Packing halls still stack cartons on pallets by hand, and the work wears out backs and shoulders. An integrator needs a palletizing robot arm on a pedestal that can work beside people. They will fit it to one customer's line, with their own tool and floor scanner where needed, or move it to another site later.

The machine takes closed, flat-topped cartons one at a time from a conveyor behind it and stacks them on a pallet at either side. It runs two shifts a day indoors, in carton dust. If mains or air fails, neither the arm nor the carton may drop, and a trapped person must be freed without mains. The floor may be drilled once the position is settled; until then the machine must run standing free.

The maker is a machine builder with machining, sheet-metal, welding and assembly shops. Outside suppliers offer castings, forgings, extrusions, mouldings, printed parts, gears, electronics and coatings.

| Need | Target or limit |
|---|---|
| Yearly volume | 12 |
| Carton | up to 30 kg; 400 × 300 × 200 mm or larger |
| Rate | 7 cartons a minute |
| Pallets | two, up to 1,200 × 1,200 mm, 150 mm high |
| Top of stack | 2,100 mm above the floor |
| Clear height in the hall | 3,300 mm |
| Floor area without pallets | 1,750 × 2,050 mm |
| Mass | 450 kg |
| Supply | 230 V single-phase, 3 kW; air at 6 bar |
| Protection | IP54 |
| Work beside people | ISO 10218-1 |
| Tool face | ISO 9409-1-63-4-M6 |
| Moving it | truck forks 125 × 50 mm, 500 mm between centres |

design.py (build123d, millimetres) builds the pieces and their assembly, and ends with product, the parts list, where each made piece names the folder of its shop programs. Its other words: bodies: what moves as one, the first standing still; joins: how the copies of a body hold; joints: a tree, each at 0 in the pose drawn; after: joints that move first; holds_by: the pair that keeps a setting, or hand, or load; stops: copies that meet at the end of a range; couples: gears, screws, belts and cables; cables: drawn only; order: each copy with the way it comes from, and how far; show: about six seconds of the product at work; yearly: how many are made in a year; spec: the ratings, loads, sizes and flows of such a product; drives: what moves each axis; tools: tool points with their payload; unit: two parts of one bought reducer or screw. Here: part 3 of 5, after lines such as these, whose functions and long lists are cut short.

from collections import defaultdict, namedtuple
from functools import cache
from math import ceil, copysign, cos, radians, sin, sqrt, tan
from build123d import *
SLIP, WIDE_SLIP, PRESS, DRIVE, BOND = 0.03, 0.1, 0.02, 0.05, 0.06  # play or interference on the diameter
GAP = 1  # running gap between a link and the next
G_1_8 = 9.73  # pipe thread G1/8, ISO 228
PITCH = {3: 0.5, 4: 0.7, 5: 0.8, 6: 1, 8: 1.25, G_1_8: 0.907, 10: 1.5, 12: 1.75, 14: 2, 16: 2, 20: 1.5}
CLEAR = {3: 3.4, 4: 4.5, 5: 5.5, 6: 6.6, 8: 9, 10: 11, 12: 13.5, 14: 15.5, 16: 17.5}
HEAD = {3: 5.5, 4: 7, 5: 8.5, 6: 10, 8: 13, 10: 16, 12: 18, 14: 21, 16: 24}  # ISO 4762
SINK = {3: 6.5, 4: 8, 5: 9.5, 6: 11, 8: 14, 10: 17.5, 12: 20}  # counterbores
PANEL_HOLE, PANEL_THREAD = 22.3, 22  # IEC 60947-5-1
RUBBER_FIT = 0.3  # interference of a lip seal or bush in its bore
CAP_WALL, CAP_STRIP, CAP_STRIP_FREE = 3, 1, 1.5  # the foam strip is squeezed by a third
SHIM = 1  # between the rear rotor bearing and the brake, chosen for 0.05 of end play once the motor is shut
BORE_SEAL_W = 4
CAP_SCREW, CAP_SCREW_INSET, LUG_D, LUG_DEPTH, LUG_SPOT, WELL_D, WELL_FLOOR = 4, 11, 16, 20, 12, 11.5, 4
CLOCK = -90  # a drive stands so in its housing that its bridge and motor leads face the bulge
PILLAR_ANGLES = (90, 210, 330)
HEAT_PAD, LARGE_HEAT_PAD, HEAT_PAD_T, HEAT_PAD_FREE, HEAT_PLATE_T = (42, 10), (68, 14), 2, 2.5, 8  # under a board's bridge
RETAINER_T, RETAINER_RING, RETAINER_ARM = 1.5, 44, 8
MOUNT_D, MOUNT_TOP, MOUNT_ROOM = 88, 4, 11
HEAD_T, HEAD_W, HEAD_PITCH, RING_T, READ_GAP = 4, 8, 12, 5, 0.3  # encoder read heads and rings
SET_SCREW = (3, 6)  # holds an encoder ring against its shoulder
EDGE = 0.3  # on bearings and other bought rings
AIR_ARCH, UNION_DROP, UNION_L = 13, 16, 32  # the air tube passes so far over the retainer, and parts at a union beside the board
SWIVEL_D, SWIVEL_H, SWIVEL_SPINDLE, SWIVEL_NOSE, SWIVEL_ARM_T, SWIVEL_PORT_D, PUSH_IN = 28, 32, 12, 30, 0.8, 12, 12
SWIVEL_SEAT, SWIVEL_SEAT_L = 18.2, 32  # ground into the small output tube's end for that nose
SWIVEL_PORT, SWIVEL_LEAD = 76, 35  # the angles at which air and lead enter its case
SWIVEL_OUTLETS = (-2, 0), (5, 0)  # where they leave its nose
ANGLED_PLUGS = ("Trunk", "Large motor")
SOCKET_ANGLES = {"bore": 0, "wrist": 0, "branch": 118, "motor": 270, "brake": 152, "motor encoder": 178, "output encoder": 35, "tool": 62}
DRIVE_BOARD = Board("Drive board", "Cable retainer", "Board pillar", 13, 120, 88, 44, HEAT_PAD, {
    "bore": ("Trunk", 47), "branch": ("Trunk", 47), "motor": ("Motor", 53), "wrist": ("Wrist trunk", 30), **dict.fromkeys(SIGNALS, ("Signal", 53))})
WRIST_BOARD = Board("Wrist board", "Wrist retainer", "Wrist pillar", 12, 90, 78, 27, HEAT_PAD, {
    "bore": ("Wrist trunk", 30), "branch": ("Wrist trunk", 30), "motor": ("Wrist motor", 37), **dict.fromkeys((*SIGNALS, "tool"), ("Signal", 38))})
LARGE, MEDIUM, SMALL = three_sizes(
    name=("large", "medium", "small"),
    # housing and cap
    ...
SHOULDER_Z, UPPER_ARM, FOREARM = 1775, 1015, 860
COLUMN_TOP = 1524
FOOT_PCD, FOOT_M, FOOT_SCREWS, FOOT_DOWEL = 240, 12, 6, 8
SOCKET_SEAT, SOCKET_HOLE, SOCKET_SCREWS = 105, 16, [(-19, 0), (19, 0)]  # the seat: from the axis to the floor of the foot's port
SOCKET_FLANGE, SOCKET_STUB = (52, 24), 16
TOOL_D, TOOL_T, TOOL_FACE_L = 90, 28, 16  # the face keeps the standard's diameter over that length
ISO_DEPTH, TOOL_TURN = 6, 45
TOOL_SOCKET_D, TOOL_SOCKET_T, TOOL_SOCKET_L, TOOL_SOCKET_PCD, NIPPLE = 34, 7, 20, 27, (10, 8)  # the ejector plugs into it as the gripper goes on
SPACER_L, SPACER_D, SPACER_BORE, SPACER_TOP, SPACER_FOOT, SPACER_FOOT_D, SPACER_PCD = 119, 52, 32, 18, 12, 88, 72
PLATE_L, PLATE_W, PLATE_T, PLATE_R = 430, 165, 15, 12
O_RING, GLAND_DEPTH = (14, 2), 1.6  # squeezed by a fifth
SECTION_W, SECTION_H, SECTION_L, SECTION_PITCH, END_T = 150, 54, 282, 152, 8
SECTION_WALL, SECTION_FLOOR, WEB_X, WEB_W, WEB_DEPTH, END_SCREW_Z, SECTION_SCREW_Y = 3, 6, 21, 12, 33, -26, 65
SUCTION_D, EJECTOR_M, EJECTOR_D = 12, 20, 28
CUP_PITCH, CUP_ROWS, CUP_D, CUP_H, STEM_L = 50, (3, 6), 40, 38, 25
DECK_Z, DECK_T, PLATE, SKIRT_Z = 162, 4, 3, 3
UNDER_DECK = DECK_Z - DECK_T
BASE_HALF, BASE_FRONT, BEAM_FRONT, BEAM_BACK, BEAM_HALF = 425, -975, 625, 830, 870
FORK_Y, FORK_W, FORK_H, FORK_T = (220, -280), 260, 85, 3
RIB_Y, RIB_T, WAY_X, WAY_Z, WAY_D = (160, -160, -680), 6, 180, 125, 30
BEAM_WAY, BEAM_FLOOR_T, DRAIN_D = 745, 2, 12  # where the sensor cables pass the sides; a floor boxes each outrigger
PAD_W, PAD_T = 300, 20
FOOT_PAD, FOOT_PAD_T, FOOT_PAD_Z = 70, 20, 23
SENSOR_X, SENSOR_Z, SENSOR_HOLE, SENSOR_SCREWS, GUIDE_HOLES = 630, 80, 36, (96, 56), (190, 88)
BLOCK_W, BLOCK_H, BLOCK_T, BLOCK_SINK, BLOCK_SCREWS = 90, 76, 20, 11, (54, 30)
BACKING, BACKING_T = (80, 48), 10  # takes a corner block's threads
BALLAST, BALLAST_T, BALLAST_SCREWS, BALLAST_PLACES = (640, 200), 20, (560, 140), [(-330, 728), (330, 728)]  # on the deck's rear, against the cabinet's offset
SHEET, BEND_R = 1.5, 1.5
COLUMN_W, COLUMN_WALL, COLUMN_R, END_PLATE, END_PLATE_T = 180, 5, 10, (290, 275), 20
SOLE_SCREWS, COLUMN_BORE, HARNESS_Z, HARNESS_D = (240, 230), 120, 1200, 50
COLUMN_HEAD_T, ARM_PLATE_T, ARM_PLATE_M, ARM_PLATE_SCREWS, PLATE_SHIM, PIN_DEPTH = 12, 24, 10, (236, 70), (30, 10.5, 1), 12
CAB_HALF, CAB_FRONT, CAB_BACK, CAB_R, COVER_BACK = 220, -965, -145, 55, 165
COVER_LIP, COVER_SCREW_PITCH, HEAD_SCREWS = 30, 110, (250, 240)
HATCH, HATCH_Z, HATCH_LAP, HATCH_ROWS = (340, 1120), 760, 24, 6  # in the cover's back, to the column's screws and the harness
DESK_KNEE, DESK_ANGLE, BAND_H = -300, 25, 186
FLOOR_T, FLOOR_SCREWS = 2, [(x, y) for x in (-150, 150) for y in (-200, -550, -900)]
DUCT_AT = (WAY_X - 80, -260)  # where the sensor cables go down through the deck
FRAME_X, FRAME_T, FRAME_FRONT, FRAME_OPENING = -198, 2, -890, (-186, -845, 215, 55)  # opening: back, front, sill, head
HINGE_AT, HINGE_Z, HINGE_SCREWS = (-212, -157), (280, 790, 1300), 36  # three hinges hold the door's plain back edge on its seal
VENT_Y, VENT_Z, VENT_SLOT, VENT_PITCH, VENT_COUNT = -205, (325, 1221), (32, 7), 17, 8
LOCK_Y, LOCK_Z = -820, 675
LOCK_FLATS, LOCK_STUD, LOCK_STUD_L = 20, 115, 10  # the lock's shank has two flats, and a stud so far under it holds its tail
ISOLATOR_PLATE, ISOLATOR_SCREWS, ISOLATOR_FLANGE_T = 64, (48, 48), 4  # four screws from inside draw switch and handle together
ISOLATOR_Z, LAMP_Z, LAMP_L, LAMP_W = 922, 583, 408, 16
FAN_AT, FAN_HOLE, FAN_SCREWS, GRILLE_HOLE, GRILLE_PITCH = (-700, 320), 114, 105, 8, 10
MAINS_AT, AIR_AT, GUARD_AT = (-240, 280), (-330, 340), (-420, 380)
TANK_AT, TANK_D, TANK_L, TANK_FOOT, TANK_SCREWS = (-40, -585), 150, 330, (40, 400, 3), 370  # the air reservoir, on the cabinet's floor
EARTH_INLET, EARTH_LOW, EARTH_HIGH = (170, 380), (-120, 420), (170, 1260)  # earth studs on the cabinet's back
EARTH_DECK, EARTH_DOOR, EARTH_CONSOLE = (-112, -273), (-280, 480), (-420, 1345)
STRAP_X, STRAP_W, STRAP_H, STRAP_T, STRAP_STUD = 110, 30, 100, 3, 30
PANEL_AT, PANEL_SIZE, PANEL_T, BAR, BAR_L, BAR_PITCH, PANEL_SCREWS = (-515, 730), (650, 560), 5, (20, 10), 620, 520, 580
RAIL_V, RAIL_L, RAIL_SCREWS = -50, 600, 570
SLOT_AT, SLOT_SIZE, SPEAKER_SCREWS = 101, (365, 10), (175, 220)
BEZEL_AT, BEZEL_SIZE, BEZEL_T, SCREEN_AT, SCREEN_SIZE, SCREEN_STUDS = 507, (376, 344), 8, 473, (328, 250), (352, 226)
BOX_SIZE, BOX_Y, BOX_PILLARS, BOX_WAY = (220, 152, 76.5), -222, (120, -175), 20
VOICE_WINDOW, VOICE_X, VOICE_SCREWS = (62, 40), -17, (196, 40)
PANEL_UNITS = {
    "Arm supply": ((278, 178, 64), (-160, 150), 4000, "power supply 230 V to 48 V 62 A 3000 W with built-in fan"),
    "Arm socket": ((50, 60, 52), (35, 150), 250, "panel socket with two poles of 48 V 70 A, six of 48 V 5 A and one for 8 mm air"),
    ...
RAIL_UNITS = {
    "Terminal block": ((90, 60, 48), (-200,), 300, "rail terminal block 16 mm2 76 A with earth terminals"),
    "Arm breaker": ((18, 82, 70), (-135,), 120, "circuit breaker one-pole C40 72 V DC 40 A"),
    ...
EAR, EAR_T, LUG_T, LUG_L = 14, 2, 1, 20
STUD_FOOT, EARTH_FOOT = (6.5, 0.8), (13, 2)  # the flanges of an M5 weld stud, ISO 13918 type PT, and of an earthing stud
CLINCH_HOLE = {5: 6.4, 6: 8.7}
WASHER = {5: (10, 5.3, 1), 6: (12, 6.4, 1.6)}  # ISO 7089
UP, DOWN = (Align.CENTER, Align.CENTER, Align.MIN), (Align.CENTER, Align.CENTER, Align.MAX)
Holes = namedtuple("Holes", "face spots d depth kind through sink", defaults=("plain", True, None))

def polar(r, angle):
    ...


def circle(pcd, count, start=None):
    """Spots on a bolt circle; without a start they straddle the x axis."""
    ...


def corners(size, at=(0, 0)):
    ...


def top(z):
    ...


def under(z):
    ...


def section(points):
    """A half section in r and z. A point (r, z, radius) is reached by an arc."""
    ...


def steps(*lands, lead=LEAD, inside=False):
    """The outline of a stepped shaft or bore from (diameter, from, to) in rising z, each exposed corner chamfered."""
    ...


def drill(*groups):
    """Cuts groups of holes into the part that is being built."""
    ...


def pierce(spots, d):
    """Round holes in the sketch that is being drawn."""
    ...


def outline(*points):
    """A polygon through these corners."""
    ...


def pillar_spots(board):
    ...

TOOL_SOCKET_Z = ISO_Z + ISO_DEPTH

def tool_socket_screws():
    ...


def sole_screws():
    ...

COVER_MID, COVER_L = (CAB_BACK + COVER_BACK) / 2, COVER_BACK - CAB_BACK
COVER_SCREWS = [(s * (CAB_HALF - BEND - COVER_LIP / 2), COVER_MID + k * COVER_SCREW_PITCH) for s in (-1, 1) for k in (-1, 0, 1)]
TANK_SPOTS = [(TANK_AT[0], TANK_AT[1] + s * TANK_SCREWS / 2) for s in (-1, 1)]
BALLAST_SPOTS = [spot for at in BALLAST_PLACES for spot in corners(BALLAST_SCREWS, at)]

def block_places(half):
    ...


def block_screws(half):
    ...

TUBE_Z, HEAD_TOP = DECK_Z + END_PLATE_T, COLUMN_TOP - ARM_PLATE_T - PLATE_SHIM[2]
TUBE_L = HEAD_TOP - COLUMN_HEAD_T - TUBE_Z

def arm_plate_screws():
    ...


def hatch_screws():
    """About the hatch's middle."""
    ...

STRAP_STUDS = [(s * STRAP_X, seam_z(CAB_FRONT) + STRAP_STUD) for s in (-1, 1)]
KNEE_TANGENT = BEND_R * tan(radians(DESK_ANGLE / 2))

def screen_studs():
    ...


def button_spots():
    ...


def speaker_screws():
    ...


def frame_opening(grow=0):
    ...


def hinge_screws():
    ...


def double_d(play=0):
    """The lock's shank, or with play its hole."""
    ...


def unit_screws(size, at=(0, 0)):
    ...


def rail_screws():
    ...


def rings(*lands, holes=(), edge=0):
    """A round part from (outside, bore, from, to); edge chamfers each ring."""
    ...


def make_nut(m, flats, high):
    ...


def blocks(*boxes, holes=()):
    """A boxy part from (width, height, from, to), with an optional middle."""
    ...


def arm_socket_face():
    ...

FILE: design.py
def make_fan():
    with BuildPart() as part:
        add(blocks((120, 120, 0, 38), holes=[Holes(under(0), corners((FAN_SCREWS, FAN_SCREWS)), 4, 38)]))
        with BuildSketch():
            Circle(FAN_HOLE / 2 - 1)
            Circle(22, mode=Mode.SUBTRACT)
            with PolarLocations(36, 7):
                Rectangle(50, 9, rotation=25, mode=Mode.SUBTRACT)
        extrude(amount=38, mode=Mode.SUBTRACT)
    return part.part


def make_door_seal():  # drawn solid, and as the shut door squeezes it, 21 to 18.5
    with BuildPart() as part:
        with BuildSketch():
            add(frame_opening(11))
            add(frame_opening(1), mode=Mode.SUBTRACT)
        extrude(amount=CAB_HALF - SHEET + FRAME_X - FRAME_T)
    return part.part


def make_hinge_leaf():
    """About the pin: a fork that is screwed to the door frame."""
    reach = FRAME_X - FRAME_T - HINGE_AT[0]
    with BuildPart() as part:
        with Locations((0, 0, -HINGE_SCREWS / 2), (0, 0, HINGE_SCREWS / 2)):
            Cylinder(4, 14)
            with Locations((reach / 2, -1)):
                Box(reach, 5, 14)
        with Locations((reach, -6)):
            Box(7, 14, HINGE_SCREWS + 14, align=(Align.MAX, Align.CENTER, Align.CENTER))
        Cylinder(2.5, HINGE_SCREWS)
        drill(Holes(Plane.YZ.offset(reach), [(-7, s * HINGE_SCREWS / 2) for s in (-1, 1)], 5, 7))
    return part.part


def make_hinge_knuckle():
    with BuildPart() as part:
        Cylinder(4, HINGE_SCREWS - 14.2)
        with Locations((SHEET - CAB_HALF - HINGE_AT[0], 2)):
            Box(4, 16, HINGE_SCREWS - 14.2, align=(Align.MIN, Align.MAX, Align.CENTER))
        Cylinder(2.55, HINGE_SCREWS, mode=Mode.SUBTRACT)
    return part.part


CAM_DEPTH, CAM_T, CAM_L, CAM_W = CAB_HALF + FRAME_X, 5, 42, 20
CAM_RAMP = (8, 3.5)  # takes the door while it only lies on its seal, and draws it in the 2.5 that are left


def make_lock_body():
    with BuildPart() as part:
        add(blocks((34, 160, 0, 7, (0, -58))))
        extrude(double_d(), amount=0.1 - CAM_DEPTH)
        with Locations((0, -LOCK_STUD)):
            Cylinder(2.5, LOCK_STUD_L, align=DOWN)
        Cylinder(6.05, 3 * CAM_DEPTH, mode=Mode.SUBTRACT)
    return part.part


def make_lock_handle():
    with BuildPart() as part:
        add(blocks((20, 146, 7.1, 14, (0, -60))))
        add(rings((20, 0, 7.1, 17), (12, 0, -CAM_DEPTH, 8)))
        with Locations((0, 0, -CAM_DEPTH)):
            Box(8, 8, CAM_T - 0.2, align=DOWN)
        with BuildSketch(top(17)):  # the key cylinder's rim and its keyway
            Circle(7)
            Circle(6, mode=Mode.SUBTRACT)
            Rectangle(2, 8)
        extrude(amount=-1.5, mode=Mode.SUBTRACT)
        drill(Holes(under(0.2 - CAM_DEPTH - CAM_T), [(0, 0)], 5, 12))
    return part.part


def make_lock_cam():
    with BuildPart() as part:
        with BuildSketch():
            SlotCenterPoint((CAM_L / 2 - 5, 0), (0, 0), CAM_W)
        extrude(amount=CAM_T)
        with BuildSketch(Plane.YZ.offset(CAM_W / 2)):
            for s in (-1, 1):
                add(outline((s * CAM_W / 2, CAM_T), (s * (CAM_W / 2 - CAM_RAMP[0]), CAM_T), (s * CAM_W / 2, CAM_T - CAM_RAMP[1])))
        extrude(amount=CAM_L, mode=Mode.SUBTRACT)
        Box(8.1, 8.1, CAM_T, align=UP, mode=Mode.SUBTRACT)
    return part.part


def make_ball_bearing_outer(j):
    return rings((j.ball_d, j.ball_split + 0.3, 0, j.ball_w), edge=EDGE)


def make_ball_bearing_inner(j):
    return rings((j.ball_split + 0.2, j.journal, 0, j.ball_w), edge=EDGE)


def lip_seal(outside, shaft, z, width):
    return rings((outside + RUBBER_FIT, shaft + 3, z, z + width), (shaft + 4, shaft - RUBBER_FIT, z + 1, z + 3), edge=EDGE)


def make_output_seal(j):
    return lip_seal(j.seal_d, j.land_d, j.out_z + GAP + 1, j.seal_w)


def make_shaft_seal(j):
    return lip_seal(j.shaft_seal_d, j.journal, j.shaft_seal_z, j.shaft_seal_w)


def make_bore_seal(j):
    z = j.spline_z
    return rings((j.bore_seal_d + RUBBER_FIT, j.tube_d + 1.5, z, z + BORE_SEAL_W), (j.tube_d + 3, j.tube_d - RUBBER_FIT, z + 1, z + 3), edge=EDGE)


def make_bearing_shim(j):
    return rings((j.ball_d - 0.2, j.ball_split + 1, j.rear_bearing_z + j.ball_w, j.rear_bearing_z + j.ball_w + SHIM))


def make_heat_pad(size):  # drawn as the board squeezes it, 2.5 to 2
    return blocks((*size, -HEAT_PAD_T, 0))


def make_sealing_washer():
    return rings((HEAD[CAP_SCREW], CAP_SCREW + 0.1, 0, 1))


def make_o_ring():
    with BuildPart() as part:
        Torus(sum(O_RING) / 2, O_RING[1] / 2)
    return part.part


def make_tool_socket():
    screws = Holes(under(0), tool_socket_screws(), CLEAR[3], TOOL_SOCKET_T, sink=(SINK[3] - 0.5, TOOL_SOCKET_T / 2))
    return rings((TOOL_SOCKET_D - 0.2, 0, 0, TOOL_SOCKET_T), (SMALL.tube_seat - 0.2, 0, TOOL_SOCKET_T, TOOL_SOCKET_L),
                 holes=[screws, Holes(under(0), [(0, 0)], NIPPLE[0] + 0.1, NIPPLE[1] + 1)])


def make_air_union():
    return rings((13, 8.1, -UNION_L, 0), edge=1)


SWIVEL_TOP = SMALL.tube_end + SWIVEL_H
SWIVEL_INLET = SWIVEL_TOP - SWIVEL_PORT_D / 2


def swivel_port_face():
    x, y = polar(1, SWIVEL_PORT)
    return Plane((0, 0, SWIVEL_INLET), x_dir=(-y, x, 0), z_dir=(x, y, 0)).offset((SWIVEL_D + SWIVEL_PORT_D) / 2)


def make_swivel_case(j=SMALL):
    arm = j.board.pcd / 2
    with BuildPart() as part:
        add(rings((SWIVEL_D, 0, j.tube_end + 1.2, SWIVEL_TOP), edge=EDGE))
        with BuildSketch(swivel_port_face()):
            Circle(SWIVEL_PORT_D / 2 - 0.5)
        extrude(amount=-SWIVEL_PORT_D)
        with BuildSketch(top(j.retainer_z + RETAINER_T)):
            with PolarLocations(arm / 2, 1, PILLAR_ANGLES[1]):
                SlotCenterToCenter(arm, RETAINER_ARM)
            pierce(pillar_spots(j.board)[1:2], CLEAR[3])
        extrude(amount=SWIVEL_ARM_T)
        drill(Holes(swivel_port_face(), [(0, 0)], 8.1, PUSH_IN), Holes(under(j.tube_end), [(0, 0)], SWIVEL_SPINDLE + 0.1, SWIVEL_H - 2))
    return part.part


def make_swivel_spindle(j=SMALL):
    """Its nose grips the output tube below the tail bush."""
    nose, end = j.tube_end - SWIVEL_NOSE, j.tube_end
    lands = (SWIVEL_SEAT + DRIVE, nose, nose + PUSH_IN), (SWIVEL_SEAT - 0.4, nose + PUSH_IN, end), (j.tube_seat, end, end + 1), (SWIVEL_SPINDLE, end + 1, SWIVEL_TOP - 3)
    with BuildPart() as part:
        revolve(section([(0, nose), *steps(*lands, lead=EDGE), (0, SWIVEL_TOP - 3)]), Axis.Z)
        drill(Holes(under(nose), SWIVEL_OUTLETS[:1], 8.1, PUSH_IN))
    return part.part


def set_screw_face(r, top_z):
    return Plane((r, 0, top_z - RING_T / 2), x_dir=(0, 1, 0), z_dir=(1, 0, 0))


def encoder_ring(j, bore, z):
    hole = Holes(set_screw_face(j.encoder_d / 2, z), [(0, 0)], SET_SCREW[0], (j.encoder_d - bore) / 2 + 1)
    return rings((j.encoder_d, bore, z - RING_T, z), holes=[hole], edge=EDGE)


def make_motor_ring(j):
    return encoder_ring(j, j.ring_seat, j.shaft_end)


def make_output_ring(j):
    return encoder_ring(j, j.tube_seat, j.tube_end)


def make_tail_bush(j):
    return rings((j.tube_d + 2 + DRIVE, j.tube_d, j.mount_top - MOUNT_TOP, j.mount_top))


def make_stud(m, length):
    return rings((m, 0, 0, length))


def make_weld_stud(foot):
    return rings((foot[0], 0, 0, foot[1]), (5, 0, foot[1], 12))


def make_washer(m):
    return rings((*WASHER[m][:2], 0, WASHER[m][2]))


def make_plate_shim():
    return rings((*PLATE_SHIM[:2], 0, PLATE_SHIM[2]))


def make_clinch_nut(m, body, high):
    return rings((body, m, 0, high), (CLINCH_HOLE[m], m, -0.9, 0))


def make_ring_nut():
    return rings((29, PANEL_THREAD, 0, 4))


def make_levelling_foot():
    with BuildPart() as part:
        add(rings((60, 0, 0, 8), (16, 0, 8, 80)))
        with BuildSketch(top(8)):
            RegularPolygon(12, 6, major_radius=False)
        extrude(amount=8)
    return part.part


def make_pallet_sensor():
    with BuildPart() as part:
        add(blocks((112, 72, -8, 0), holes=[Holes(top(0), corners(SENSOR_SCREWS), 6, 8)]))
        add(rings((30, 0, -55, 2)))
    return part.part


def make_ejector():
    end = SPACER_L + ISO_DEPTH
    return rings((EJECTOR_M, 14, -8, 0), (EJECTOR_D, 14, 0, end - 20), (EJECTOR_D, 6, end - 20, end), (NIPPLE[0], 6, end, end + NIPPLE[1]))


def make_service_socket():
    with BuildPart() as part:
        add(blocks((*SOCKET_FLANGE, 0, 3), holes=[Holes(top(3), SOCKET_SCREWS, CLEAR[3], 3)]))
        add(rings((SOCKET_HOLE - 0.5, 0, -SOCKET_STUB, 0), (15, 11, 3, 9)))
    return part.part


def make_touch_screen():
    return blocks((SCREEN_SIZE[0] - 1, SCREEN_SIZE[1] - 1, -36, SHEET + BEZEL_T), (SCREEN_STUDS[0] + 16, SCREEN_SIZE[1], -2, 0),
                  holes=[Holes(top(0), corners(SCREEN_STUDS), CLEAR[5], 2)])


def make_push_button():
    return rings((PANEL_THREAD, 0, -35, 0), (27, 0, 0, 3), (19, 0, 3, 5))


def make_isolator():
    holes = [Holes(top(0), [(0, 0)], PANEL_HOLE, 16), Holes(top(0), corners(ISOLATOR_SCREWS), CLEAR[4], ISOLATOR_FLANGE_T)]
    return blocks((36, 48, -62, 0), (ISOLATOR_PLATE, ISOLATOR_PLATE, -ISOLATOR_FLANGE_T, 0), holes=holes)


def make_loudspeaker():
    middle, long = (SLOT_AT + SPEAKER_SCREWS[1]) / 2, SPEAKER_SCREWS[1] - SLOT_AT + 30
    return blocks((SLOT_SIZE[0] + 15, long, -8, 0, (0, -middle)), (SLOT_SIZE[0], 40, -34, -8, (0, -SLOT_AT - 5)), holes=[Holes(top(0), speaker_screws(), 5, 8)])


def make_voice_module():
    return blocks((VOICE_SCREWS[0] + 10, VOICE_SCREWS[1] + 10, -8, 0), (VOICE_WINDOW[0] - 1, VOICE_WINDOW[1] - 1, 0, 6, (VOICE_X, 0)),
                  holes=[Holes(top(0), corners(VOICE_SCREWS), 3, 8)])


def bulkhead(m, flats, bore, length):
    with BuildPart() as part:
        add(make_nut(bore, flats, 6))
        add(rings((m, bore, -length, 0), (flats - 3, bore, 6, 22)))
    return part.part


def make_mains_inlet():
    return rings((20, 0, -16, 0), (32, 0, 0, 5), (26, 20, 5, 22))


def make_guard_socket():
    return rings((20, 0, -16, 0), (26, 0, 0, 4), (15, 11, 4, 14))


def make_inlet_nut():
    return make_nut(20, 26, 5)


def make_air_inlet():
    return bulkhead(16, 19, 8.1, 14)


def make_grommet(hole, wall):  # its membrane, which is pierced for each cable, is left out
    return rings((hole + 2, hole - 6, -2, 0), (hole, hole - 6, 0, wall), (hole + 6, hole - 6, wall, wall + 2))


def make_lead_bush(j):  # slit, so that it goes round the leads once their plug is through; the slit is left out
    foot = 0.2 - (j.case_d - j.stator_d) / 2
    with BuildPart() as part:
        for grow, z0, z1, mode in ((RUBBER_FIT, foot, 0, Mode.ADD), (2, 0, 1, Mode.ADD), (-2, foot, 1, Mode.SUBTRACT)):
            with BuildSketch(top(z0)):
                SlotOverall(j.window[0] + grow, j.window[1] + grow)
            extrude(amount=z1 - z0, mode=mode)
    return part.part


def make_lock_washer():
    return rings((10, 5.3, 0, LUG_T))


def make_earth_lug():
    with BuildPart() as part:
        with BuildSketch():
            Circle(5)
            Rectangle(6, LUG_L, align=(Align.CENTER, Align.MIN))
            Circle(5.3 / 2, mode=Mode.SUBTRACT)
        extrude(amount=LUG_T)
        with BuildSketch(Plane.XZ.offset(-LUG_L)):
            with Locations((0, 3)):
                Circle(2.8)
        extrude(amount=8)
    return part.part


def make_fan_filter():
    return blocks((120, 120, 0, 8))


def make_vent_filter():
    return blocks((VENT_SLOT[0] + 5, VENT_PITCH * VENT_COUNT + 4, 0, 5))


# ================================================================ Pieces
PIECES, PLACES, BODIES, JOINS = {}, defaultdict(list), defaultdict(list, frame=[]), []
ORANGE, SILVER, DARK, WHITE = "#f07e2a paint", "#d4d6d8 paint", "#343434 paint", "#ebeae7 paint"
S235, DC01, AL6061, AL7075, A356 = "mild steel S235", "steel DC01", "aluminium 6061-T6", "aluminium 7075-T6", "aluminium A356"


def made(material, finish, *names):
    for name in names:
        PIECES[name] = {"folder": name.lower().replace(" ", "_"), "material": material, "finish": finish}


def bought(name, what, grams, finish="steel", material="steel", threads=()):
    PIECES[name] = {"bought": what, "finish": finish, "material": material, "grams": grams, **({"threads": list(threads)} if threads else {})}


def thread(d, z0, z1, at=(0, 0), male=False, pitch=None):
    return {"male": male, "d": d, "pitch": pitch or PITCH[d], "from": [*at, z0], "to": [*at, z1]}


made(S235, DARK, "Deck", "Base side", "Base front", "Beam front", "Beam back", "Beam end", "Beam floor", "Fork channel", "Cross rib", "Column pad", "Foot pad",
     "Corner block", "Block backing", "Ballast plate", "Column tube", "Column sole", "Column head")
made(DC01, "#d2661e paint", "Cover back", "Cover side", "Cover hatch")
made(DC01, WHITE, "Cabinet shell", "Cabinet floor", "Cabinet back", "Door frame", "Console strap", "Top box")
made(S235, WHITE, "Panel bar")
made(DC01, "#a3a29f paint", "Door", "Console desk")
made(DC01, "#1c1c1c paint", "Console band")
made("aluminium 5052-H32", "#383836 paint", "Screen bezel")
made("aluminium 5052-H32", "aluminium", "Cable retainer", "Wrist retainer", "Mounting plate", "Channel lid")
made("stainless steel 304", "stainless steel", "Encoder shim", "Ring shim large", "Ring shim medium", "Ring shim small")
# The foundry heat-treats the castings to T6 before they are milled; their processes leave that step out
made(A356, ORANGE, "Upper arm", "Forearm", "Forearm root")
made(AL6061, ORANGE, "Foot", "End cap")
made("resin", ORANGE, "Port collar")
made(AL7075, "aluminium", "Tool flange")
made(AL6061, "aluminium", "Arm plate", "Tool spacer", "Gripper plate", "Heat block", "Heat plate large", "Heat plate medium", "Heat post large", "Heat post medium")
made("aluminium 6063-T6", ORANGE, "Gripper section")
made("rubber NBR", "black rubber", "End gasket")
made("FR4", "green", "Large drive board", "Drive board", "Wrist board")

# Each motor is wound to reach its joint's top speed on the 48 V bus at full field; its currents are rms in each phase.
# The drives hold each motor to its watts, so full torque and top speed are not had together.
MOTORS = {LARGE: "48 V 1500 W, 3000 rpm, 11 Nm at 70 A, 16 Nm peak", MEDIUM: "48 V 750 W, 4000 rpm, 4.5 Nm at 38 A, 8.5 Nm peak",
          SMALL: "48 V 400 W, 1.27 Nm at 9 A, 2.9 Nm peak"}
# Through its gearing each brake holds one and a half times the arm and carton at full stretch. Closing at speed, with the gearing's friction, it
# stays under the reducer's momentary torque; the base's, which holds no weight, stays under the feet's grip on the floor too.
BRAKES = {"base": (LARGE, "48 V 12 W 6 Nm"), "large": (LARGE, "48 V 15 W 12 Nm"), "medium": (MEDIUM, "48 V 10 W 6 Nm"), "small": (SMALL, "48 V 6 W 2 Nm")}
GRAMS = {  # stator, rotor, circular spline, flexspline, wave generator, outer ring, inner ring, brake, disc, ball bearing, shim
    LARGE: (2850, 730, 2500, 800, 1400, 1490, 1130, 1400, 180, 84, 6),
    MEDIUM: (1100, 240, 780, 290, 480, 450, 300, 650, 110, 40, 3.5),
    SMALL: (430, 100, 200, 100, 120, 175, 125, 250, 50, 25, 2.3),
}
for name, (j, rating) in BRAKES.items():
    bought(f"Brake {name}", f"spring-applied brake {rating}", GRAMS[j][7], "blackened steel")
    bought(f"Brake disc {name}", f"spring-applied brake {rating}", GRAMS[j][8])
for j in (LARGE, MEDIUM, SMALL):
    n, grams = j.name, GRAMS[j]
    made(A356, ORANGE, f"Housing {n}")
    made("resin", SILVER, f"Cap {n}")
    made(AL7075, ORANGE, f"Gear case {n}", f"Bearing cap {n}", f"Drilled band {n}", f"Tapped band {n}")
    made(AL7075, "aluminium", f"Output flange {n}", f"Bearing clamp {n}")
    made(AL6061, "aluminium", f"Front flange {n}", f"Motor case {n}", f"Encoder mount {n}")
    made("alloy steel 42CrMo4", "steel", f"Rotor shaft {n}", f"Output tube {n}")
    motor = f"frameless motor {j.stator_d} x {j.stator_l}, {MOTORS[j]}, with winding thermistor"
    bearing = f"crossed roller bearing {j.bearing} {j.bearing_bore}x{j.bearing_d}x{j.bearing_w}"
    bought(f"Stator {n}", motor, grams[0], "copper")
    bought(f"Rotor {n}", motor, grams[1], "blackened steel")
    bought(f"Output bearing outer {n}", bearing, grams[5])
    bought(f"Output bearing inner {n}", bearing, grams[6])
    bought(f"Ball bearing outer {n}", f"ball bearing {j.ball}-2RS {j.journal}x{j.ball_d}x{j.ball_w}", 0.55 * grams[9])
    bought(f"Ball bearing inner {n}", f"ball bearing {j.ball}-2RS {j.journal}x{j.ball_d}x{j.ball_w}", 0.45 * grams[9])
    bought(f"Output seal {n}", f"lip seal {j.land_d}x{j.seal_d}x{j.seal_w}", j.land_d // 4, "black rubber", "rubber NBR")
    bought(f"Shaft seal {n}", f"lip seal {j.journal}x{j.shaft_seal_d}x{j.shaft_seal_w}", j.journal // 4, "black rubber", "rubber FKM")
    bought(f"Bore seal {n}", f"lip seal {j.tube_d}x{j.bore_seal_d}x{BORE_SEAL_W}", j.tube_d // 10, "black rubber", "rubber FKM")
    bought(f"Bearing shim {n}", f"shim ring for a {j.ball_d} mm bearing, 0.8 to 1.2 thick", grams[10])
    for name, kind, bore, z in (("Motor", "magnetic", j.ring_seat, j.shaft_end), ("Output", "absolute 20 bit", j.tube_seat, j.tube_end)):
        tapped = {"male": False, "d": SET_SCREW[0], "pitch": PITCH[SET_SCREW[0]], "from": [j.encoder_d / 2, 0, z - RING_T / 2], "to": [bore / 2, 0, z - RING_T / 2]}
        bought(f"{name} ring {n}", f"{kind} encoder ring {bore}x{j.encoder_d}x{RING_T} on a hub with a set screw", 0.75 * j.encoder_d, "blackened steel", threads=[tapped])
    bought(f"Tail bush {n}", f"steel-backed PTFE bush {j.tube_d}x{j.tube_d + 2}x{MOUNT_TOP}", 3)
    bought(f"Cap strip {n}", f"self-adhesive closed-cell foam strip {CAP_WALL}x{CAP_STRIP_FREE}, for the {n} cap", 1, "grey rubber", "foam")
for name, size, grams in (("Large heat pad", LARGE_HEAT_PAD, 7), ("Heat pad", HEAT_PAD, 3)):
    bought(name, "thermal gap pad {}x{}x{}, 6 W/mK, tacky".format(*size, HEAT_PAD_FREE), grams, "grey rubber", "silicone")
bought("Diamond pin", f"diamond locating pin {FOOT_DOWEL}x20", 7)
bought("Plate shim", "laminated shim washer {1}x{0}x{2}, peeled to suit".format(*PLATE_SHIM), 5, "stainless steel", "stainless steel")
bought("Sealing washer", "bonded sealing washer for M4, 7x1", 0.2)
bought("Encoder head", "magnetic encoder read head 3.3 V 0.1 W, BiSS-C", 3, "green", "FR4", [thread(3, 0, HEAD_T, (0, s * HEAD_PITCH / 2)) for s in (-1, 1)])
for kind, what, grams in (("Trunk", "two 6 mm contacts, 48 V 60 A lasting, and six pins of 3 A", 14),
                          ("Large motor", "three 7 mm contacts, 48 V 75 A lasting and 150 A briefly, and two thermistor pins", 20),
                          ("Motor", "three 4.5 mm contacts, 48 V 40 A lasting and 80 A briefly, and two thermistor pins", 8),
                          ("Wrist trunk", "two 3 mm contacts, 48 V 20 A lasting, and six pins of 3 A", 2.5),
                          ("Wrist motor", "three 2 mm contacts, 48 V 15 A lasting and 30 A briefly, and two thermistor pins", 2),
                          ("Signal", "six-pole, 50 V 1 A", 0.4)):
    hood = " with an angled hood that fits either way round" * (kind in ANGLED_PLUGS)
    bought(f"{kind} socket", f"keyed board socket, {what}", grams, "black plastic", "PA6 V0")
    bought(f"{kind} plug", f"keyed cable plug{hood}, {what}", grams, "white plastic" if kind == "Signal" else "yellow plastic", "PA6 V0")
for name, length in ((board.pillar, board.pillar_l) for board in (DRIVE_BOARD, WRIST_BOARD)):
    bought(name, f"hexagon pillar M3x{length}, male and female", 2, "brass", "brass", [thread(3, 0, -6, male=True), thread(3, length, length - 7.5)])
BOX_PILLAR = BOX_SIZE[2] - SHEET
bought("Box pillar", f"hexagon pillar M5x{BOX_PILLAR:.0f}, male and female", 30, threads=[thread(5, 0, -8, male=True), thread(5, BOX_PILLAR, BOX_PILLAR - 12.5)])
bought("Suction cup", f"bellows suction cup {CUP_D}, 2.5 folds", 12, "#c8621e rubber", "silicone")
bought("Cup stem", "suction cup stem G1/8 with a valve that shuts when the cup is uncovered", 12, "aluminium", "aluminium", [thread(G_1_8, 0, SECTION_FLOOR, male=True)])
bought("Ejector", "plug-in multistage vacuum ejector, 6 bar, 300 l/min of suction, with filter, non-return valve, and on the bus a bistable "
       "vacuum valve, blow-off valve and vacuum switch, 48 V 3 W", 150, "black plastic", "PA6", [thread(EJECTOR_M, 0, -8, male=True)])
bought("Tool socket", "blind-mating tool socket for 8 mm air, with four spring contacts of 48 V 1 A", 15, "black plastic", "PA6 V0")
bought("Air union", "push-in union for 8 mm tube, 10 bar", 6, "black plastic", "PBT-GF30")
for name, grams in (("Rotary union case", 50), ("Rotary union spindle", 30)):
    bought(name, "rotary union for 8 mm air, 10 bar, with a four-way slip ring of 48 V 2 A, 300 rpm", grams, "aluminium", "aluminium")
bought("Air reservoir", "air reservoir 5 l, 11 bar, on feet, with drain and 8 mm push-in port", 2100, "aluminium", "aluminium")
bought("Arm plug", "locking cable plug with two poles of 48 V 70 A, six of 48 V 5 A and one for 8 mm air", 140, "black plastic", "PA6 V0")
bought("Service socket", "panel socket M12 5-pin A-coded 60 V 4 A on a flange", 25, "black plastic", "PA6")  # IEC 61076-2-101
bought("Guard socket", "panel socket M12 8-pin, 24 V 2 A, M20x1.5, IP67", 20, "black plastic", "PA6 V0", [thread(20, 0, -12, male=True)])
bought("Levelling foot", "levelling foot M16x70, pad 60, with a nylon locking patch", 330, threads=[thread(16, 16, 80, male=True)])
bought("Pallet sensor", "photoelectric sensor 24 V 1 W, 30 mm, on its metal flange", 220, "black paint",
       "aluminium", [thread(6, 0, -8, at) for at in corners(SENSOR_SCREWS)])
for name, (_, _, grams, what) in (PANEL_UNITS | RAIL_UNITS).items():
    bought(name, what, grams, "light grey plastic" if name in RAIL_UNITS else "aluminium", "PA6 V0" if name in RAIL_UNITS else "aluminium")
bought("Weld stud", "weld stud M5x12, ISO 13918", 2, threads=[thread(5, 2, 12, male=True)])
bought("Earth stud", "earthing weld stud M5x12 with a 13 mm flange", 4, threads=[thread(5, 2.5, 12, male=True)])
PIECES["Stud M5x20"] = {"bought": "STUD M5x20", "finish": "blackened steel"}
bought("Rail", "mounting rail TS 35x7.5, 600 long", 210, "zinc steel")
bought("Touch screen", "open-frame capacitive touch screen 15 inch with gasket, 24 V 20 W", 1900, "#30302f plastic", "glass")
bought("Stop button", "emergency stop button, two channels, 24 V 2 A", 70, "#d81e2c plastic", "PA6 V0", [thread(PANEL_THREAD, 0, -20, male=True, pitch=1)])
bought("Push button", "push button 22 mm, 24 V 2 A", 35, "stainless steel", "stainless steel", [thread(PANEL_THREAD, 0, -20, male=True, pitch=1)])
bought("Ring nut", "ring nut M22x1", 6, threads=[thread(PANEL_THREAD, 0, 4, pitch=1)])
bought("Isolator handle", "rotary isolator handle with gasket, keyed, for four screws", 70, "#e3222c plastic", "PA6 V0", [thread(4, 0, 8, at) for at in corners(ISOLATOR_SCREWS)])
bought("Isolator", "isolator switch, two-pole, 230 V 25 A, on a four-hole flange", 130, "black plastic", "PA6 V0")
bought("Status lamp", "LED strip lamp 24 V 4 W with smoked lens", 140, "black plastic", "PC")
bought("Loudspeaker", "sealed slot loudspeaker 8 ohm 5 W on its metal plate", 380, "black paint", "aluminium", [thread(5, 0, -8, at) for at in speaker_screws()])
bought("Voice module", "voice command module 24 V 3 W", 150, "white plastic", "ABS", [thread(3, 0, -8, at) for at in corners(VOICE_SCREWS)])
bought("Fan", "filter fan 120 mm, 24 V 5 W, IP54", 260, "black plastic", "PBT-GF30", [thread(4, 0, 38, at) for at in corners((FAN_SCREWS, FAN_SCREWS))])
bought("Mains inlet", "locking panel inlet 230 V 16 A with earth, M20x1.5, IP67", 22, "black plastic", "PA6 V0", [thread(20, 0, -12, male=True)])
bought("Inlet nut", "lock nut M20x1.5", 4, "black plastic", "PA6", [thread(20, 0, 5)])
bought("Air inlet", "bulkhead push-in fitting 8 mm, M16", 30, "brass", "brass", [thread(16, 0, -14, male=True)])
bought("Harness grommet", f"rubber grommet for a {HARNESS_D} mm hole", 5, "black rubber", "rubber EPDM")
bought("Desk grommet", f"rubber grommet for a {BOX_WAY} mm hole", 2, "black rubber", "rubber EPDM")
bought("Column grommet", f"rubber grommet for a {HARNESS_D} mm hole in {COLUMN_WALL} mm", 6, "black rubber", "rubber EPDM")
bought("Way grommet", f"rubber grommet for a {WAY_D} mm hole in {RIB_T} mm", 5, "black rubber", "rubber EPDM")
bought("Beam grommet", f"rubber grommet for a {WAY_D} mm hole in {PLATE} mm", 4, "black rubber", "rubber EPDM")
LEAD_BUSHES = {LARGE: "Large lead bush", MEDIUM: "Lead bush", SMALL: "Wrist lead bush"}
for j, name in LEAD_BUSHES.items():
    bought(name, "slit cable bush for a {} x {} mm window".format(*j.window), 0.3, "black rubber", "silicone")
bought("Earth lug", "ring terminal 6 mm2 for an M5 earth stud", 2.5, "copper", "copper")
bought("Lock washer", "serrated lock washer DIN 6798 A 5.3", 0.4, "zinc steel")
bought("Fan filter", "filter mat 120x120x8, IP54", 5, "white plastic", "foam")
bought("Vent filter", "filter mat 37x140x5, IP54", 1, "black plastic", "foam")
bought("Door seal", "self-adhesive hollow EPDM foam door seal 10x21, 50 N a metre, made up as a frame", 160, "black rubber", "foam")
bought("Hinge leaf", "concealed cabinet hinge, 120 degrees", 50,
       threads=[{"male": False, "d": 5, "pitch": PITCH[5], "from": [12, -7, s * HINGE_SCREWS / 2], "to": [5, -7, s * HINGE_SCREWS / 2]} for s in (-1, 1)])
bought("Hinge knuckle", "concealed cabinet hinge, 120 degrees", 20)
bought("Lock body", "cabinet handle lock with detent", 170, "#a3a29f paint", "zinc",
       [thread(PANEL_THREAD, 0, -20, male=True, pitch=1), thread(5, 0, -LOCK_STUD_L, (0, -LOCK_STUD), male=True)])
bought("Lock handle", "cabinet handle lock with detent", 140, "chrome", "zinc", [thread(5, 0.2 - CAM_DEPTH - CAM_T, 12.2 - CAM_DEPTH - CAM_T)])
bought("Lock cam", "lock cam 42 x 5 with ramps, square 8", 30, "zinc steel")


# ================================================================ Layout
def frame(origin, x, z):
    return Plane(origin, x_dir=x, z_dir=z).location


X, Y, Z = Vector(1, 0, 0), Vector(0, 1, 0), Vector(0, 0, 1)
FLIP = Rot(180, 0, 0)


def point(place, *at):
    return (place * Pos(*at)).position


def way(place, x=0, y=0, z=1):
    return point(place, x, y, z) - place.position


def numbers(v):
    return [round(c, 4) for c in v]


def put(piece, body, *places):
    """Places copies of a piece on a body, and gives their names."""
    PLACES[piece] += places
    names = [f"{piece}-{k + 1}" for k in range(len(PLACES[piece]) - len(places), len(PLACES[piece]))]
    BODIES[body] += names
    return names


def spread(place, spots):
    return [place * Pos(*spot) for spot in spots]


def step(copies, come_from=None, travel=60):
    return {"put": copies, **({"from": numbers(come_from), "travel": travel} if come_from else {})}


def group(name, steps, come_from, travel):
    return [{"group": name, "steps": steps}, step([f"@{name}"], come_from, travel)]


def join(how, first, second):
    JOINS.extend([a, b, how] for a in first for b in second)


def standard(name, size, body, face, spots, travel, *before):
    """Standard parts that come straight down on a face; before: the moves that bring them over it, listed outward."""
    PIECES[name] = {"bought": size}
    copies = put(name, body, *spread(face, spots))
    return {"put": copies, "path": [numbers(v) for v in (way(face) * travel, *before)]} if before else step(copies, way(face), travel)


def screws(m, length, body, face, spots, *before, sunk=0):
    return standard(f"Screw M{m}x{length}", f"ISO4762 M{m}x{length}", body, face, spots, length + sunk + 2, *before)


def screws_from_outside(m, length, body, face, spots):
    """Screws round a tube, each brought in from its own side."""
    return [screws(m, length, body, face, [spot], way(face, *spot, 0).normalized() * 200) for spot in spots]


def button_screws(m, length, body, face, spots):
    return standard(f"Button screw M{m}x{length}", f"ISO7380 M{m}x{length}", body, face, spots, length + 2)


def washed_screws(length, body, face, spots):
    """M6 screws on washers, over holes that are wide enough for a weldment's scatter."""
    return [standard("Washer M6", "ISO7089 M6", body, face, spots, 5), screws(6, length, body, face * Pos(0, 0, WASHER[6][2]), spots)]


def grommets(piece, holder, *places):
    copies = put(piece, "frame", *places)
    JOINS.extend([copy, wall, "snap"] for copy, wall in zip(copies, holder))
    return step(copies, way(places[0]), 20)


def earth_lug(place, k=0):
    """The place of the first lug on an earth stud, or of the second, which points the other way."""
    return place * Pos(0, 0, EARTH_FOOT[1] + (k + 1) * LUG_T) * Rot(Z=180 * k)


def earth_stud(body, place, holder):
    stud = put("Earth stud", body, place)
    join("weld", stud, holder)  # stud welding; masked when the piece is coated
    return step(stud, way(place), 15)


def earth_lugs(body, place, count=1):
    out = way(place)
    return [step(put("Lock washer", body, earth_lug(place, -1)), out, 15), *(step(put("Earth lug", body, earth_lug(place, k)), out, 15) for k in range(count)),
            standard("Nut M5", "ISO4032 M5", body, earth_lug(place, count), [(0, 0)], 15)]


def dowels(d, length, body, face, spots, deep, holder):
    pins = standard(f"Dowel {d}x{length}", f"ISO2338 {d}x{length}", body, face * Pos(0, 0, -deep), spots, deep + 2)
    join("press", pins["put"], holder)
    return pins


def ring_nuts(body, face, spots, travel=50):
    return step(put("Ring nut", body, *spread(face, spots)), way(face), travel)


# ---------------------------------------------------------------- Base, column and cabinet
def across(y, x=0, z=0):
    """A face that looks forward."""
    return frame((x, y, z), X, -Y)


def along(x, y=0, z=0):
    """A face that looks to the right."""
    return frame((x, y, z), Y, X)


def leftward(x, y=0, z=0):
    return frame((x, y, z), -Y, -X)


def hanging(z, y=0):
    return frame((0, y, z), -X, -Z)


# The earth studs; a lug points along each one's y.
EARTH = {"inlet": across(CAB_BACK, *EARTH_INLET), "low": across(CAB_BACK, *EARTH_LOW), "high": across(CAB_BACK, *EARTH_HIGH), "deck": Pos(*EARTH_DECK, DECK_Z),
         "door": along(SHEET - CAB_HALF, *EARTH_DOOR) * Rot(Z=180), "console": leftward(CAB_HALF - SHEET, *EARTH_CONSOLE) * Rot(Z=180)}

def lay_base():
    f = "frame"
    deck, pad = put("Deck", f, Pos(0, 0, UNDER_DECK)), put("Column pad", f, Pos(0, 0, UNDER_DECK - PAD_T))
    ribs = put("Cross rib", f, *(across(y + RIB_T / 2) for y in RIB_Y))
    forks = put("Fork channel", f, *(hanging(FORK_H + FORK_T, y) for y in FORK_Y))
    sides = put("Base side", f, along(-BASE_HALF), along(BASE_HALF - PLATE))
    front, beam = put("Base front", f, across(BASE_FRONT + PLATE)), put("Beam front", f, across(BEAM_FRONT + PLATE))
    back, ends = put("Beam back", f, across(BEAM_BACK)), put("Beam end", f, along(-BEAM_HALF), along(BEAM_HALF - PLATE))
    inset = PLATE + FOOT_PAD / 2
    rows = (BASE_HALF, BASE_FRONT + BACKING_T + inset), (BEAM_HALF, BEAM_BACK - BACKING_T - inset), (BASE_HALF, FORK_Y[0] - FORK_W / 2 - FORK_T - FOOT_PAD / 2)
    feet = [(s * (half - inset), y) for half, y in rows for s in (-1, 1)]  # the third pair stands beside the column
    faces = (across(BASE_FRONT), BASE_HALF), (frame((0, BEAM_BACK, 0), -X, Y), BEAM_HALF)
    backings = [put("Block backing", f, *spread(face * Pos(0, 0, -PLATE - BACKING_T), block_places(half))) for face, half in faces]
    join("weld", front, backings[0])
    join("weld", back, backings[1])
    pads = put("Foot pad", f, *spread(Pos(0, 0, FOOT_PAD_Z), feet))
    floors = put("Beam floor", f, hanging(FOOT_PAD_Z + BEAM_FLOOR_T), Pos(0, 0, FOOT_PAD_Z))
    join("weld", deck, pad + ribs + sides + front + beam + back + ends)  # MAG fillets, stitched
    join("weld", sides, ribs + forks + front + beam + back)  # at the beam, MAG fillets all along
    join("weld", ends + floors, beam + back)
    join("weld", pad, ribs[:2])
    for k in (0, 1):
        join("weld", [forks[k]], [ribs[k]])
        join("weld", [pads[k]], [backings[0][k], sides[k]])
        join("weld", [pads[k + 2]], [backings[1][1 - k], ends[k]])
        join("weld", [pads[k + 4]], [forks[0], sides[k]])
        join("weld", [floors[k]], [sides[k], ends[k], pads[k + 2]])
    clinch = standard("Clinch nut M6", "CLINCH M6", f, Pos(0, 0, UNDER_DECK) * FLIP, [(x, -y) for x, y in FLOOR_SCREWS + COVER_SCREWS + TANK_SPOTS + BALLAST_SPOTS], 10)
    join("press", clinch["put"], deck)
    steps = [step(deck), clinch, *(step(c, -Z, 200) for c in (pad, ribs, beam, sides, forks, front, back, ends, sum(backings, []), pads, floors)),
             earth_stud(f, EARTH["deck"], deck), step(put("Levelling foot", f, *spread(Pos(), feet)), -Z, 90),
             grommets("Way grommet", ribs, *(across(y + RIB_T / 2, WAY_X, WAY_Z) for y in RIB_Y[:2])),
             grommets("Beam grommet", beam, across(BEAM_FRONT + PLATE, WAY_X, WAY_Z)),
             grommets("Beam grommet", sides[:1], along(-BASE_HALF, BEAM_WAY, WAY_Z)), grommets("Beam grommet", sides[1:], leftward(BASE_HALF, BEAM_WAY, WAY_Z))]
    for face, half in faces:
        steps += [step(put("Corner block", f, *spread(face, block_places(half))), way(face)),
                  screws(8, 20, f, face * Pos(0, 0, BLOCK_T - BLOCK_SINK), block_screws(half))]
    eyes = [(s * SENSOR_X, SENSOR_Z) for s in (-1, 1)]
    for x, z in eyes:  # each sensor goes in through the notch in its outrigger's end
        steps.append({"put": put("Pallet sensor", f, across(BEAM_FRONT + PLATE, x, z)), "path": [[0, 110, 0], [0, 0, 39], [copysign(335, x), 0, 0]]})
    return steps + [button_screws(6, 10, f, across(BEAM_FRONT), [spot for at in eyes for spot in corners(SENSOR_SCREWS, at)]),
                    step(put("Ballast plate", f, *spread(Pos(0, 0, DECK_Z), BALLAST_PLACES)), Z),
                    *washed_screws(30, f, Pos(0, 0, DECK_Z + BALLAST_T), BALLAST_SPOTS)]


def lay_column():
    f = "frame"
    sole, tube, head = put("Column sole", f, Pos(0, 0, DECK_Z)), put("Column tube", f, Pos(0, 0, TUBE_Z)), put("Column head", f, Pos(0, 0, TUBE_Z + TUBE_L))
    plate, back = put("Arm plate", f, Pos(0, 0, COLUMN_TOP - ARM_PLATE_T)), put("Cover back", f, hanging(COLUMN_TOP + SHEET))
    sides = put("Cover side", f, along(-CAB_HALF, COVER_MID, DECK_Z), leftward(CAB_HALF, COVER_MID, DECK_Z))
    join("weld", tube, sole + head)  # MAG fillets all round
    join("weld", back, sides)  # TIG corner seams, ground flush
    round_pin, diamond_pin = circle(FOOT_PCD, 2, 0)
    diamond, hatch = put("Diamond pin", f, Pos(*diamond_pin, COLUMN_TOP - PIN_DEPTH)), frame((0, COVER_BACK, HATCH_Z), -X, Y)
    clinch = standard("Clinch nut M5", "CLINCH M5", f, hatch * Pos(0, 0, -SHEET) * FLIP, hatch_screws(), 10)
    join("press", diamond, plate)
    join("press", clinch["put"], back)
    return [*group("column", [step(sole), step(tube, Z), step(head, Z)], Z, 100), *screws_from_outside(16, 40, f, Pos(0, 0, TUBE_Z), sole_screws()),
            step(put("Plate shim", f, *spread(Pos(0, 0, HEAD_TOP), arm_plate_screws())), Z, 10), step(plate, Z, 30),
            screws(ARM_PLATE_M, 30, f, Pos(0, 0, COLUMN_TOP - ARM_PLATE_M - 1), arm_plate_screws(), sunk=ARM_PLATE_M),
            dowels(FOOT_DOWEL, 20, f, Pos(0, 0, COLUMN_TOP), [round_pin], PIN_DEPTH, plate), step(diamond, Z, 14),
            grommets("Column grommet", tube, across(COLUMN_WALL - COLUMN_W / 2, z=HARNESS_Z)),
            *group("column cover", [step(back), clinch, step(sides[:1], -X), step(sides[1:], X)], Z, COLUMN_TOP),
            *washed_screws(12, f, Pos(0, 0, DECK_Z + SHEET), COVER_SCREWS), button_screws(5, 12, f, Pos(0, 0, COLUMN_TOP + SHEET), corners(HEAD_SCREWS)),
            step(put("Cover hatch", f, hatch), Y, 20), button_screws(5, 8, f, hatch * Pos(0, 0, SHEET), hatch_screws())]


PANEL = leftward(CAB_HALF - SHEET - BAR[1], *PANEL_AT)
PANEL_FACE = PANEL * Pos(0, 0, PANEL_T)
ARM_PLUG = PANEL_FACE * Pos(*PANEL_UNITS["Arm socket"][1]) * arm_socket_face().location
TANK = Pos(*TANK_AT, DECK_Z + FLOOR_T)
SLOPE = Rot(DESK_ANGLE, 0, 0)
DESK = Pos(0, DESK_KNEE, COLUMN_TOP) * SLOPE * Pos(0, -KNEE_TANGENT, SHEET)
VOICE = across(BOX_Y - BOX_SIZE[1] / 2 + SHEET, z=COLUMN_TOP + SHEET + BOX_SIZE[2] / 2)
LOCK = leftward(-CAB_HALF, LOCK_Y, LOCK_Z)
PILLAR_SPOTS = [(s * BOX_PILLARS[0] / 2, BOX_PILLARS[1]) for s in (-1, 1)]


def lay_cabinet():
    f, inside = "frame", CAB_HALF - SHEET
    floor, shell, back = put("Cabinet floor", f, Pos(0, 0, DECK_Z)), put("Cabinet shell", f, Pos()), put("Cabinet back", f, across(CAB_BACK + SHEET))
    door_frame = put("Door frame", f, leftward(FRAME_X))
    straps = put("Console strap", f, *(across(CAB_FRONT + SHEET + STRAP_T, x, z - STRAP_STUD) for x, z in STRAP_STUDS))
    bars = put("Panel bar", f, *spread(PANEL * Pos(0, 0, -BAR[1]), [(0, s * BAR_PITCH / 2) for s in (-1, 1)]))
    join("weld", shell, floor + back + door_frame + straps + bars)  # TIG stitches; seam sealer, which closes the gaps and corner reliefs, is left out
    join("weld", door_frame, floor + back)
    join("weld", floor, back)
    clinch = standard("Clinch nut M5", "CLINCH M5", f, Pos(0, 0, COLUMN_TOP - SHEET) * FLIP, [(x, -y) for x, y in PILLAR_SPOTS], 10)
    join("press", clinch["put"], back)
    join("glue", floor, ["Deck-1"])  # a bed of sealant; the screws hold it
    seal = put("Door seal", f, leftward(FRAME_X - FRAME_T))
    join("glue", seal, door_frame)
    lamp = put("Status lamp", f, across(CAB_FRONT, z=LAMP_Z))
    join("glue", lamp, shell)  # foam tape
    shell_steps = [step(shell), step(floor, -Z), step(straps, Y), step(bars, -X), step(back, Y),
                   *(earth_stud(f, EARTH[name], back) for name in ("inlet", "low", "high")), step(door_frame, Z, 1300), clinch,
                   grommets("Harness grommet", back, across(CAB_BACK + SHEET, z=HARNESS_Z)), step(seal, -X), step(lamp, Y, 20)]
    units, rail = [step(put("Mounting plate", f, PANEL))], put("Rail", f, PANEL_FACE * Pos(0, RAIL_V))
    for name, (size, at, *_) in PANEL_UNITS.items():
        units += [step(put(name, f, PANEL_FACE * Pos(*at)), -X), screws(4, 8, f, PANEL_FACE * Pos(0, 0, EAR_T), unit_screws(size, at))]
    units += [step(rail, -X), button_screws(4, 6, f, PANEL_FACE * Pos(0, 0, 1), rail_screws())]
    for name, (_, places, *_) in RAIL_UNITS.items():
        for u in places:
            unit = put(name, f, PANEL_FACE * Pos(u, RAIL_V))
            join("snap", unit, rail)  # its own rail catches
            units.append(step(unit, -X, 20))
    fan, mat = put("Fan", f, leftward(inside, *FAN_AT)), put("Fan filter", f, leftward(inside - 38, *FAN_AT))
    join("glue", mat, fan)  # it hangs on hook tape and pulls off to be changed
    plug = put("Arm plug", f, ARM_PLUG)
    join("press", plug, ["Arm socket-1"])  # it latches, and pulls out by hand
    return [{"group": "cabinet", "steps": shell_steps}, {"put": ["@cabinet"], "path": [[0, -2.5, 0], [0, 0, 15], [0, -300, 0]]},
            *washed_screws(12, f, Pos(0, 0, DECK_Z + FLOOR_T), FLOOR_SCREWS), grommets("Way grommet", ["Deck-1"], Pos(*DUCT_AT, UNDER_DECK)),
            step(fan, -X), step(mat, -X), button_screws(4, 12, f, along(CAB_HALF), corners((FAN_SCREWS, FAN_SCREWS), FAN_AT)),
            step(put("Mains inlet", f, along(CAB_HALF, *MAINS_AT)), X, 20), step(put("Inlet nut", f, leftward(inside, *MAINS_AT)), -X, 20),
            step(put("Guard socket", f, along(CAB_HALF, *GUARD_AT)), X, 20), step(put("Inlet nut", f, leftward(inside, *GUARD_AT)), -X, 20),
            *earth_lugs(f, EARTH["inlet"], 2), *earth_lugs(f, EARTH["low"], 2), *earth_lugs(f, EARTH["high"]), *earth_lugs(f, EARTH["deck"]),
            step(put("Air inlet", f, along(CAB_HALF, *AIR_AT)), X, 20), standard("Thin nut M16", "ISO4035 M16", f, leftward(inside, *AIR_AT), [(0, 0)], 20),
            step(put("Isolator handle", f, across(CAB_FRONT, z=ISOLATOR_Z)), -Y, 20), step(put("Isolator", f, across(CAB_FRONT + SHEET, z=ISOLATOR_Z)), Y, 20),
            screws(4, 12, f, across(CAB_FRONT + SHEET + ISOLATOR_FLANGE_T, z=ISOLATOR_Z) * FLIP, corners(ISOLATOR_SCREWS)),
            *group("electrics", units, -X, 600), *washed_screws(16, f, PANEL_FACE, corners((PANEL_SCREWS, BAR_PITCH))), step(plug, Z, 20),
            step(put("Air reservoir", f, TANK), Z, 1300), *washed_screws(16, f, Pos(0, 0, DECK_Z + FLOOR_T + TANK_FOOT[2]), TANK_SPOTS)]


def lay_console():
    f, normal, below = "frame", way(DESK), DESK * Rot(0, 180, 0)
    band, desk, bezel = put("Console band", f, Pos()), put("Console desk", f, below), put("Screen bezel", f, DESK)
    join("weld", band, desk)  # TIG stitches inside; the seam sealer between them is left out
    speaker = put("Loudspeaker", f, DESK * Pos(0, 0, -SHEET))
    join("glue", desk, bezel + speaker)  # foam sealing tape; studs and screws hold them
    join("glue", band, ["Cabinet shell-1"])  # a bead of sealant; the straps and the top box's pillars hold it
    short = put("Weld stud", f, *(frame((x, CAB_FRONT + SHEET, z), X, Y) for x, z in STRAP_STUDS))
    long = put("Stud M5x20", f, *spread(below * Pos(0, 0, -BEZEL_T), screen_studs()))
    join("weld", short, band)  # stud welding
    join("press", long, bezel)
    face, spots, behind_straps = DESK * Pos(0, 0, BEZEL_T), button_spots(), frame((0, CAB_FRONT + SHEET + STRAP_T, 0), -X, Y)
    keys = [step(bezel), step(long, normal, 25), step(put("Stop button", f, face * Pos(*spots[0])), normal),
            step(put("Push button", f, *spread(face, spots[1:])), normal), ring_nuts(f, below, spots)]
    console = [step(band), step(desk, Z), step(short, Y, 15), earth_stud(f, EARTH["console"], band), *earth_lugs(f, EARTH["console"]),
               *group("keys", keys, normal, 60),
               standard("Washer M5", "ISO7089 M5", f, behind_straps, STRAP_STUDS, 12),
               standard("Nut M5", "ISO4032 M5", f, behind_straps * Pos(0, 0, WASHER[5][2]), STRAP_STUDS, 12),  # drawn tight last, through the door
               step(put("Touch screen", f, DESK * Pos(0, -SCREEN_AT, -SHEET)), -normal, 30),
               standard("Nut M5", "ISO4032 M5", f, below * Pos(0, 0, SHEET + 2), screen_studs(), 12),
               step(speaker, -normal, 30), button_screws(5, 8, f, DESK, speaker_screws())]
    return group("console", [*console, grommets("Desk grommet", desk, Pos(0, BOX_Y, COLUMN_TOP))], Z, 300)


def lay_top_box():
    f, lid = "frame", COLUMN_TOP + SHEET + BOX_SIZE[2]
    box = [step(put("Top box", f, hanging(lid, BOX_Y))), {"put": put("Voice module", f, VOICE), "path": [[0, 10, 0], [0, 0, -80]]},
           button_screws(3, 8, f, VOICE * Pos(0, 0, SHEET), corners(VOICE_SCREWS))]
    return [step(put("Box pillar", f, *spread(Pos(0, 0, COLUMN_TOP + SHEET), PILLAR_SPOTS)), Z, 12),
            *group("top box", box, Z, 90), button_screws(5, 10, f, Pos(0, 0, lid), PILLAR_SPOTS)]


def lay_door():
    door, pins = put("Door", "door", along(-CAB_HALF)), [Pos(*HINGE_AT, z) for z in HINGE_Z]
    leaves, knuckles = put("Hinge leaf", "frame", *pins), put("Hinge knuckle", "door", *pins)
    mats = put("Vent filter", "door", *(along(SHEET - CAB_HALF, VENT_Y, z) for z in VENT_Z))
    join("weld", knuckles, door)
    join("glue", mats, door)  # they hang on hook tape and pull off to be changed
    lock = put("Lock body", "door", LOCK) + put("Lock handle", "latch", LOCK)
    behind, inside, tail = LOCK * Pos(0, 0, -CAM_DEPTH - CAM_T), LOCK * Pos(0, 0, -SHEET) * FLIP, [(0, LOCK_STUD)]
    return [*group("door", [step(door), step(leaves + knuckles, X), earth_stud("door", EARTH["door"], door), *earth_lugs("door", EARTH["door"]),
                            step(mats, X), step(lock, -X, 40), ring_nuts("door", inside, [(0, 0)], 30), standard("Washer M5", "ISO7089 M5", "door", inside, tail, 12),
                            standard("Nut M5", "ISO4032 M5", "door", inside * Pos(0, 0, WASHER[5][2]), tail, 12)], -X, 100),
            screws(5, 8, "frame", along(FRAME_X), [(-u, z) for u, z in hinge_screws()], Y * -100, Z * COLUMN_TOP),
            step(put("Lock cam", "latch", behind), X, 10), button_screws(5, 10, "latch", behind * FLIP, [(0, 0)])]


# ---------------------------------------------------------------- Arm
ELBOW_Z = SHOULDER_Z + UPPER_ARM
UPPER_X = LARGE.branch + LARGE.neck
FORE_X = UPPER_X + MEDIUM.neck + MEDIUM.branch
TOOL_X = FORE_X - SMALL.neck - SMALL.branch
# Every screw in the arm is class 12.9 and goes in with threadlocker; the link flanges, the gear cases' seats and the bearing caps' spigots get
# a film of flange sealant, the heat posts' ends one of heat paste. The joins leave these out
# The bands' flanks are greased and their screws set to 25, 8 and 4 Nm, which press the lips together with 130, 58 and 33 kN.
# The bands hold the links against bending; the ring of dowels in each link flange carries the torque, that of a brake stop too.
# The shoulder's set is rated 970 Nm, and bears 1570 on average and 2390 at each start and stop; its grease allows 3000 rpm.
# case and output: the bodies that carry the housing and the output flange; turn: how the output's dowels are clocked; spare: its board's empty socket
Axle = namedtuple("Axle", "name size place case output turn brake ratio rated peak speed spare")
BASE = Axle("base", LARGE, frame((0, 0, SHOULDER_Z), X, Z), "turret", "frame", 0, "base", 100, 600, 800, 180, None)
SHOULDER = Axle("shoulder", LARGE, frame((UPPER_X, 0, SHOULDER_Z), Z, X), "upper arm", "turret", 0, "large", 160, 1370, 1900, 112, None)
ELBOW = Axle("elbow", MEDIUM, frame((UPPER_X, 0, ELBOW_Z), -Z, -X), "upper arm", "forearm", 90, "medium", 160, 560, 800, 150, "bore")
PITCH_AXLE = Axle("wrist pitch", SMALL, frame((FORE_X, FOREARM, ELBOW_Z), -Y, X), "forearm", "wrist", -90, "small", 100, 87, 200, 210, "tool")
TURN_AXLE = Axle("tool turn", SMALL, frame((TOOL_X, FOREARM, ELBOW_Z), X, Z), "wrist", "tool", TOOL_TURN, "small", 100, 87, 100, 210, "bore")
AXLES = [BASE, SHOULDER, ELBOW, PITCH_AXLE, TURN_AXLE]
ROOT = frame((FORE_X, 0, ELBOW_Z), -X, -Y)
FOOT = Pos(0, 0, COLUMN_TOP)
FLANGE_Z = ELBOW_Z - SMALL.neck - TOOL_T
GRIPPER = Pos(TOOL_X, FOREARM, FLANGE_Z - SPACER_L)
TOOL_SOCKET = TURN_AXLE.place * Rot(Z=TOOL_TURN) * Pos(0, 0, TOOL_SOCKET_Z)
AIR_Y = -4.5  # where the air tube lies in a branch
CUP_DROP = PLATE_T + SECTION_H + STEM_L + CUP_H
MOTOR, GEARING = {}, {}


def reducer_name(a):
    return f"{a.size.name} {a.ratio}" if a.size is LARGE else a.size.name


def drive_place(a):
    return a.place * Rot(Z=CLOCK)


def toward(a, socket):
    """A joint's frame, turned so that x points at one of its sockets."""
    return drive_place(a) * Rot(Z=SOCKET_ANGLES[socket])
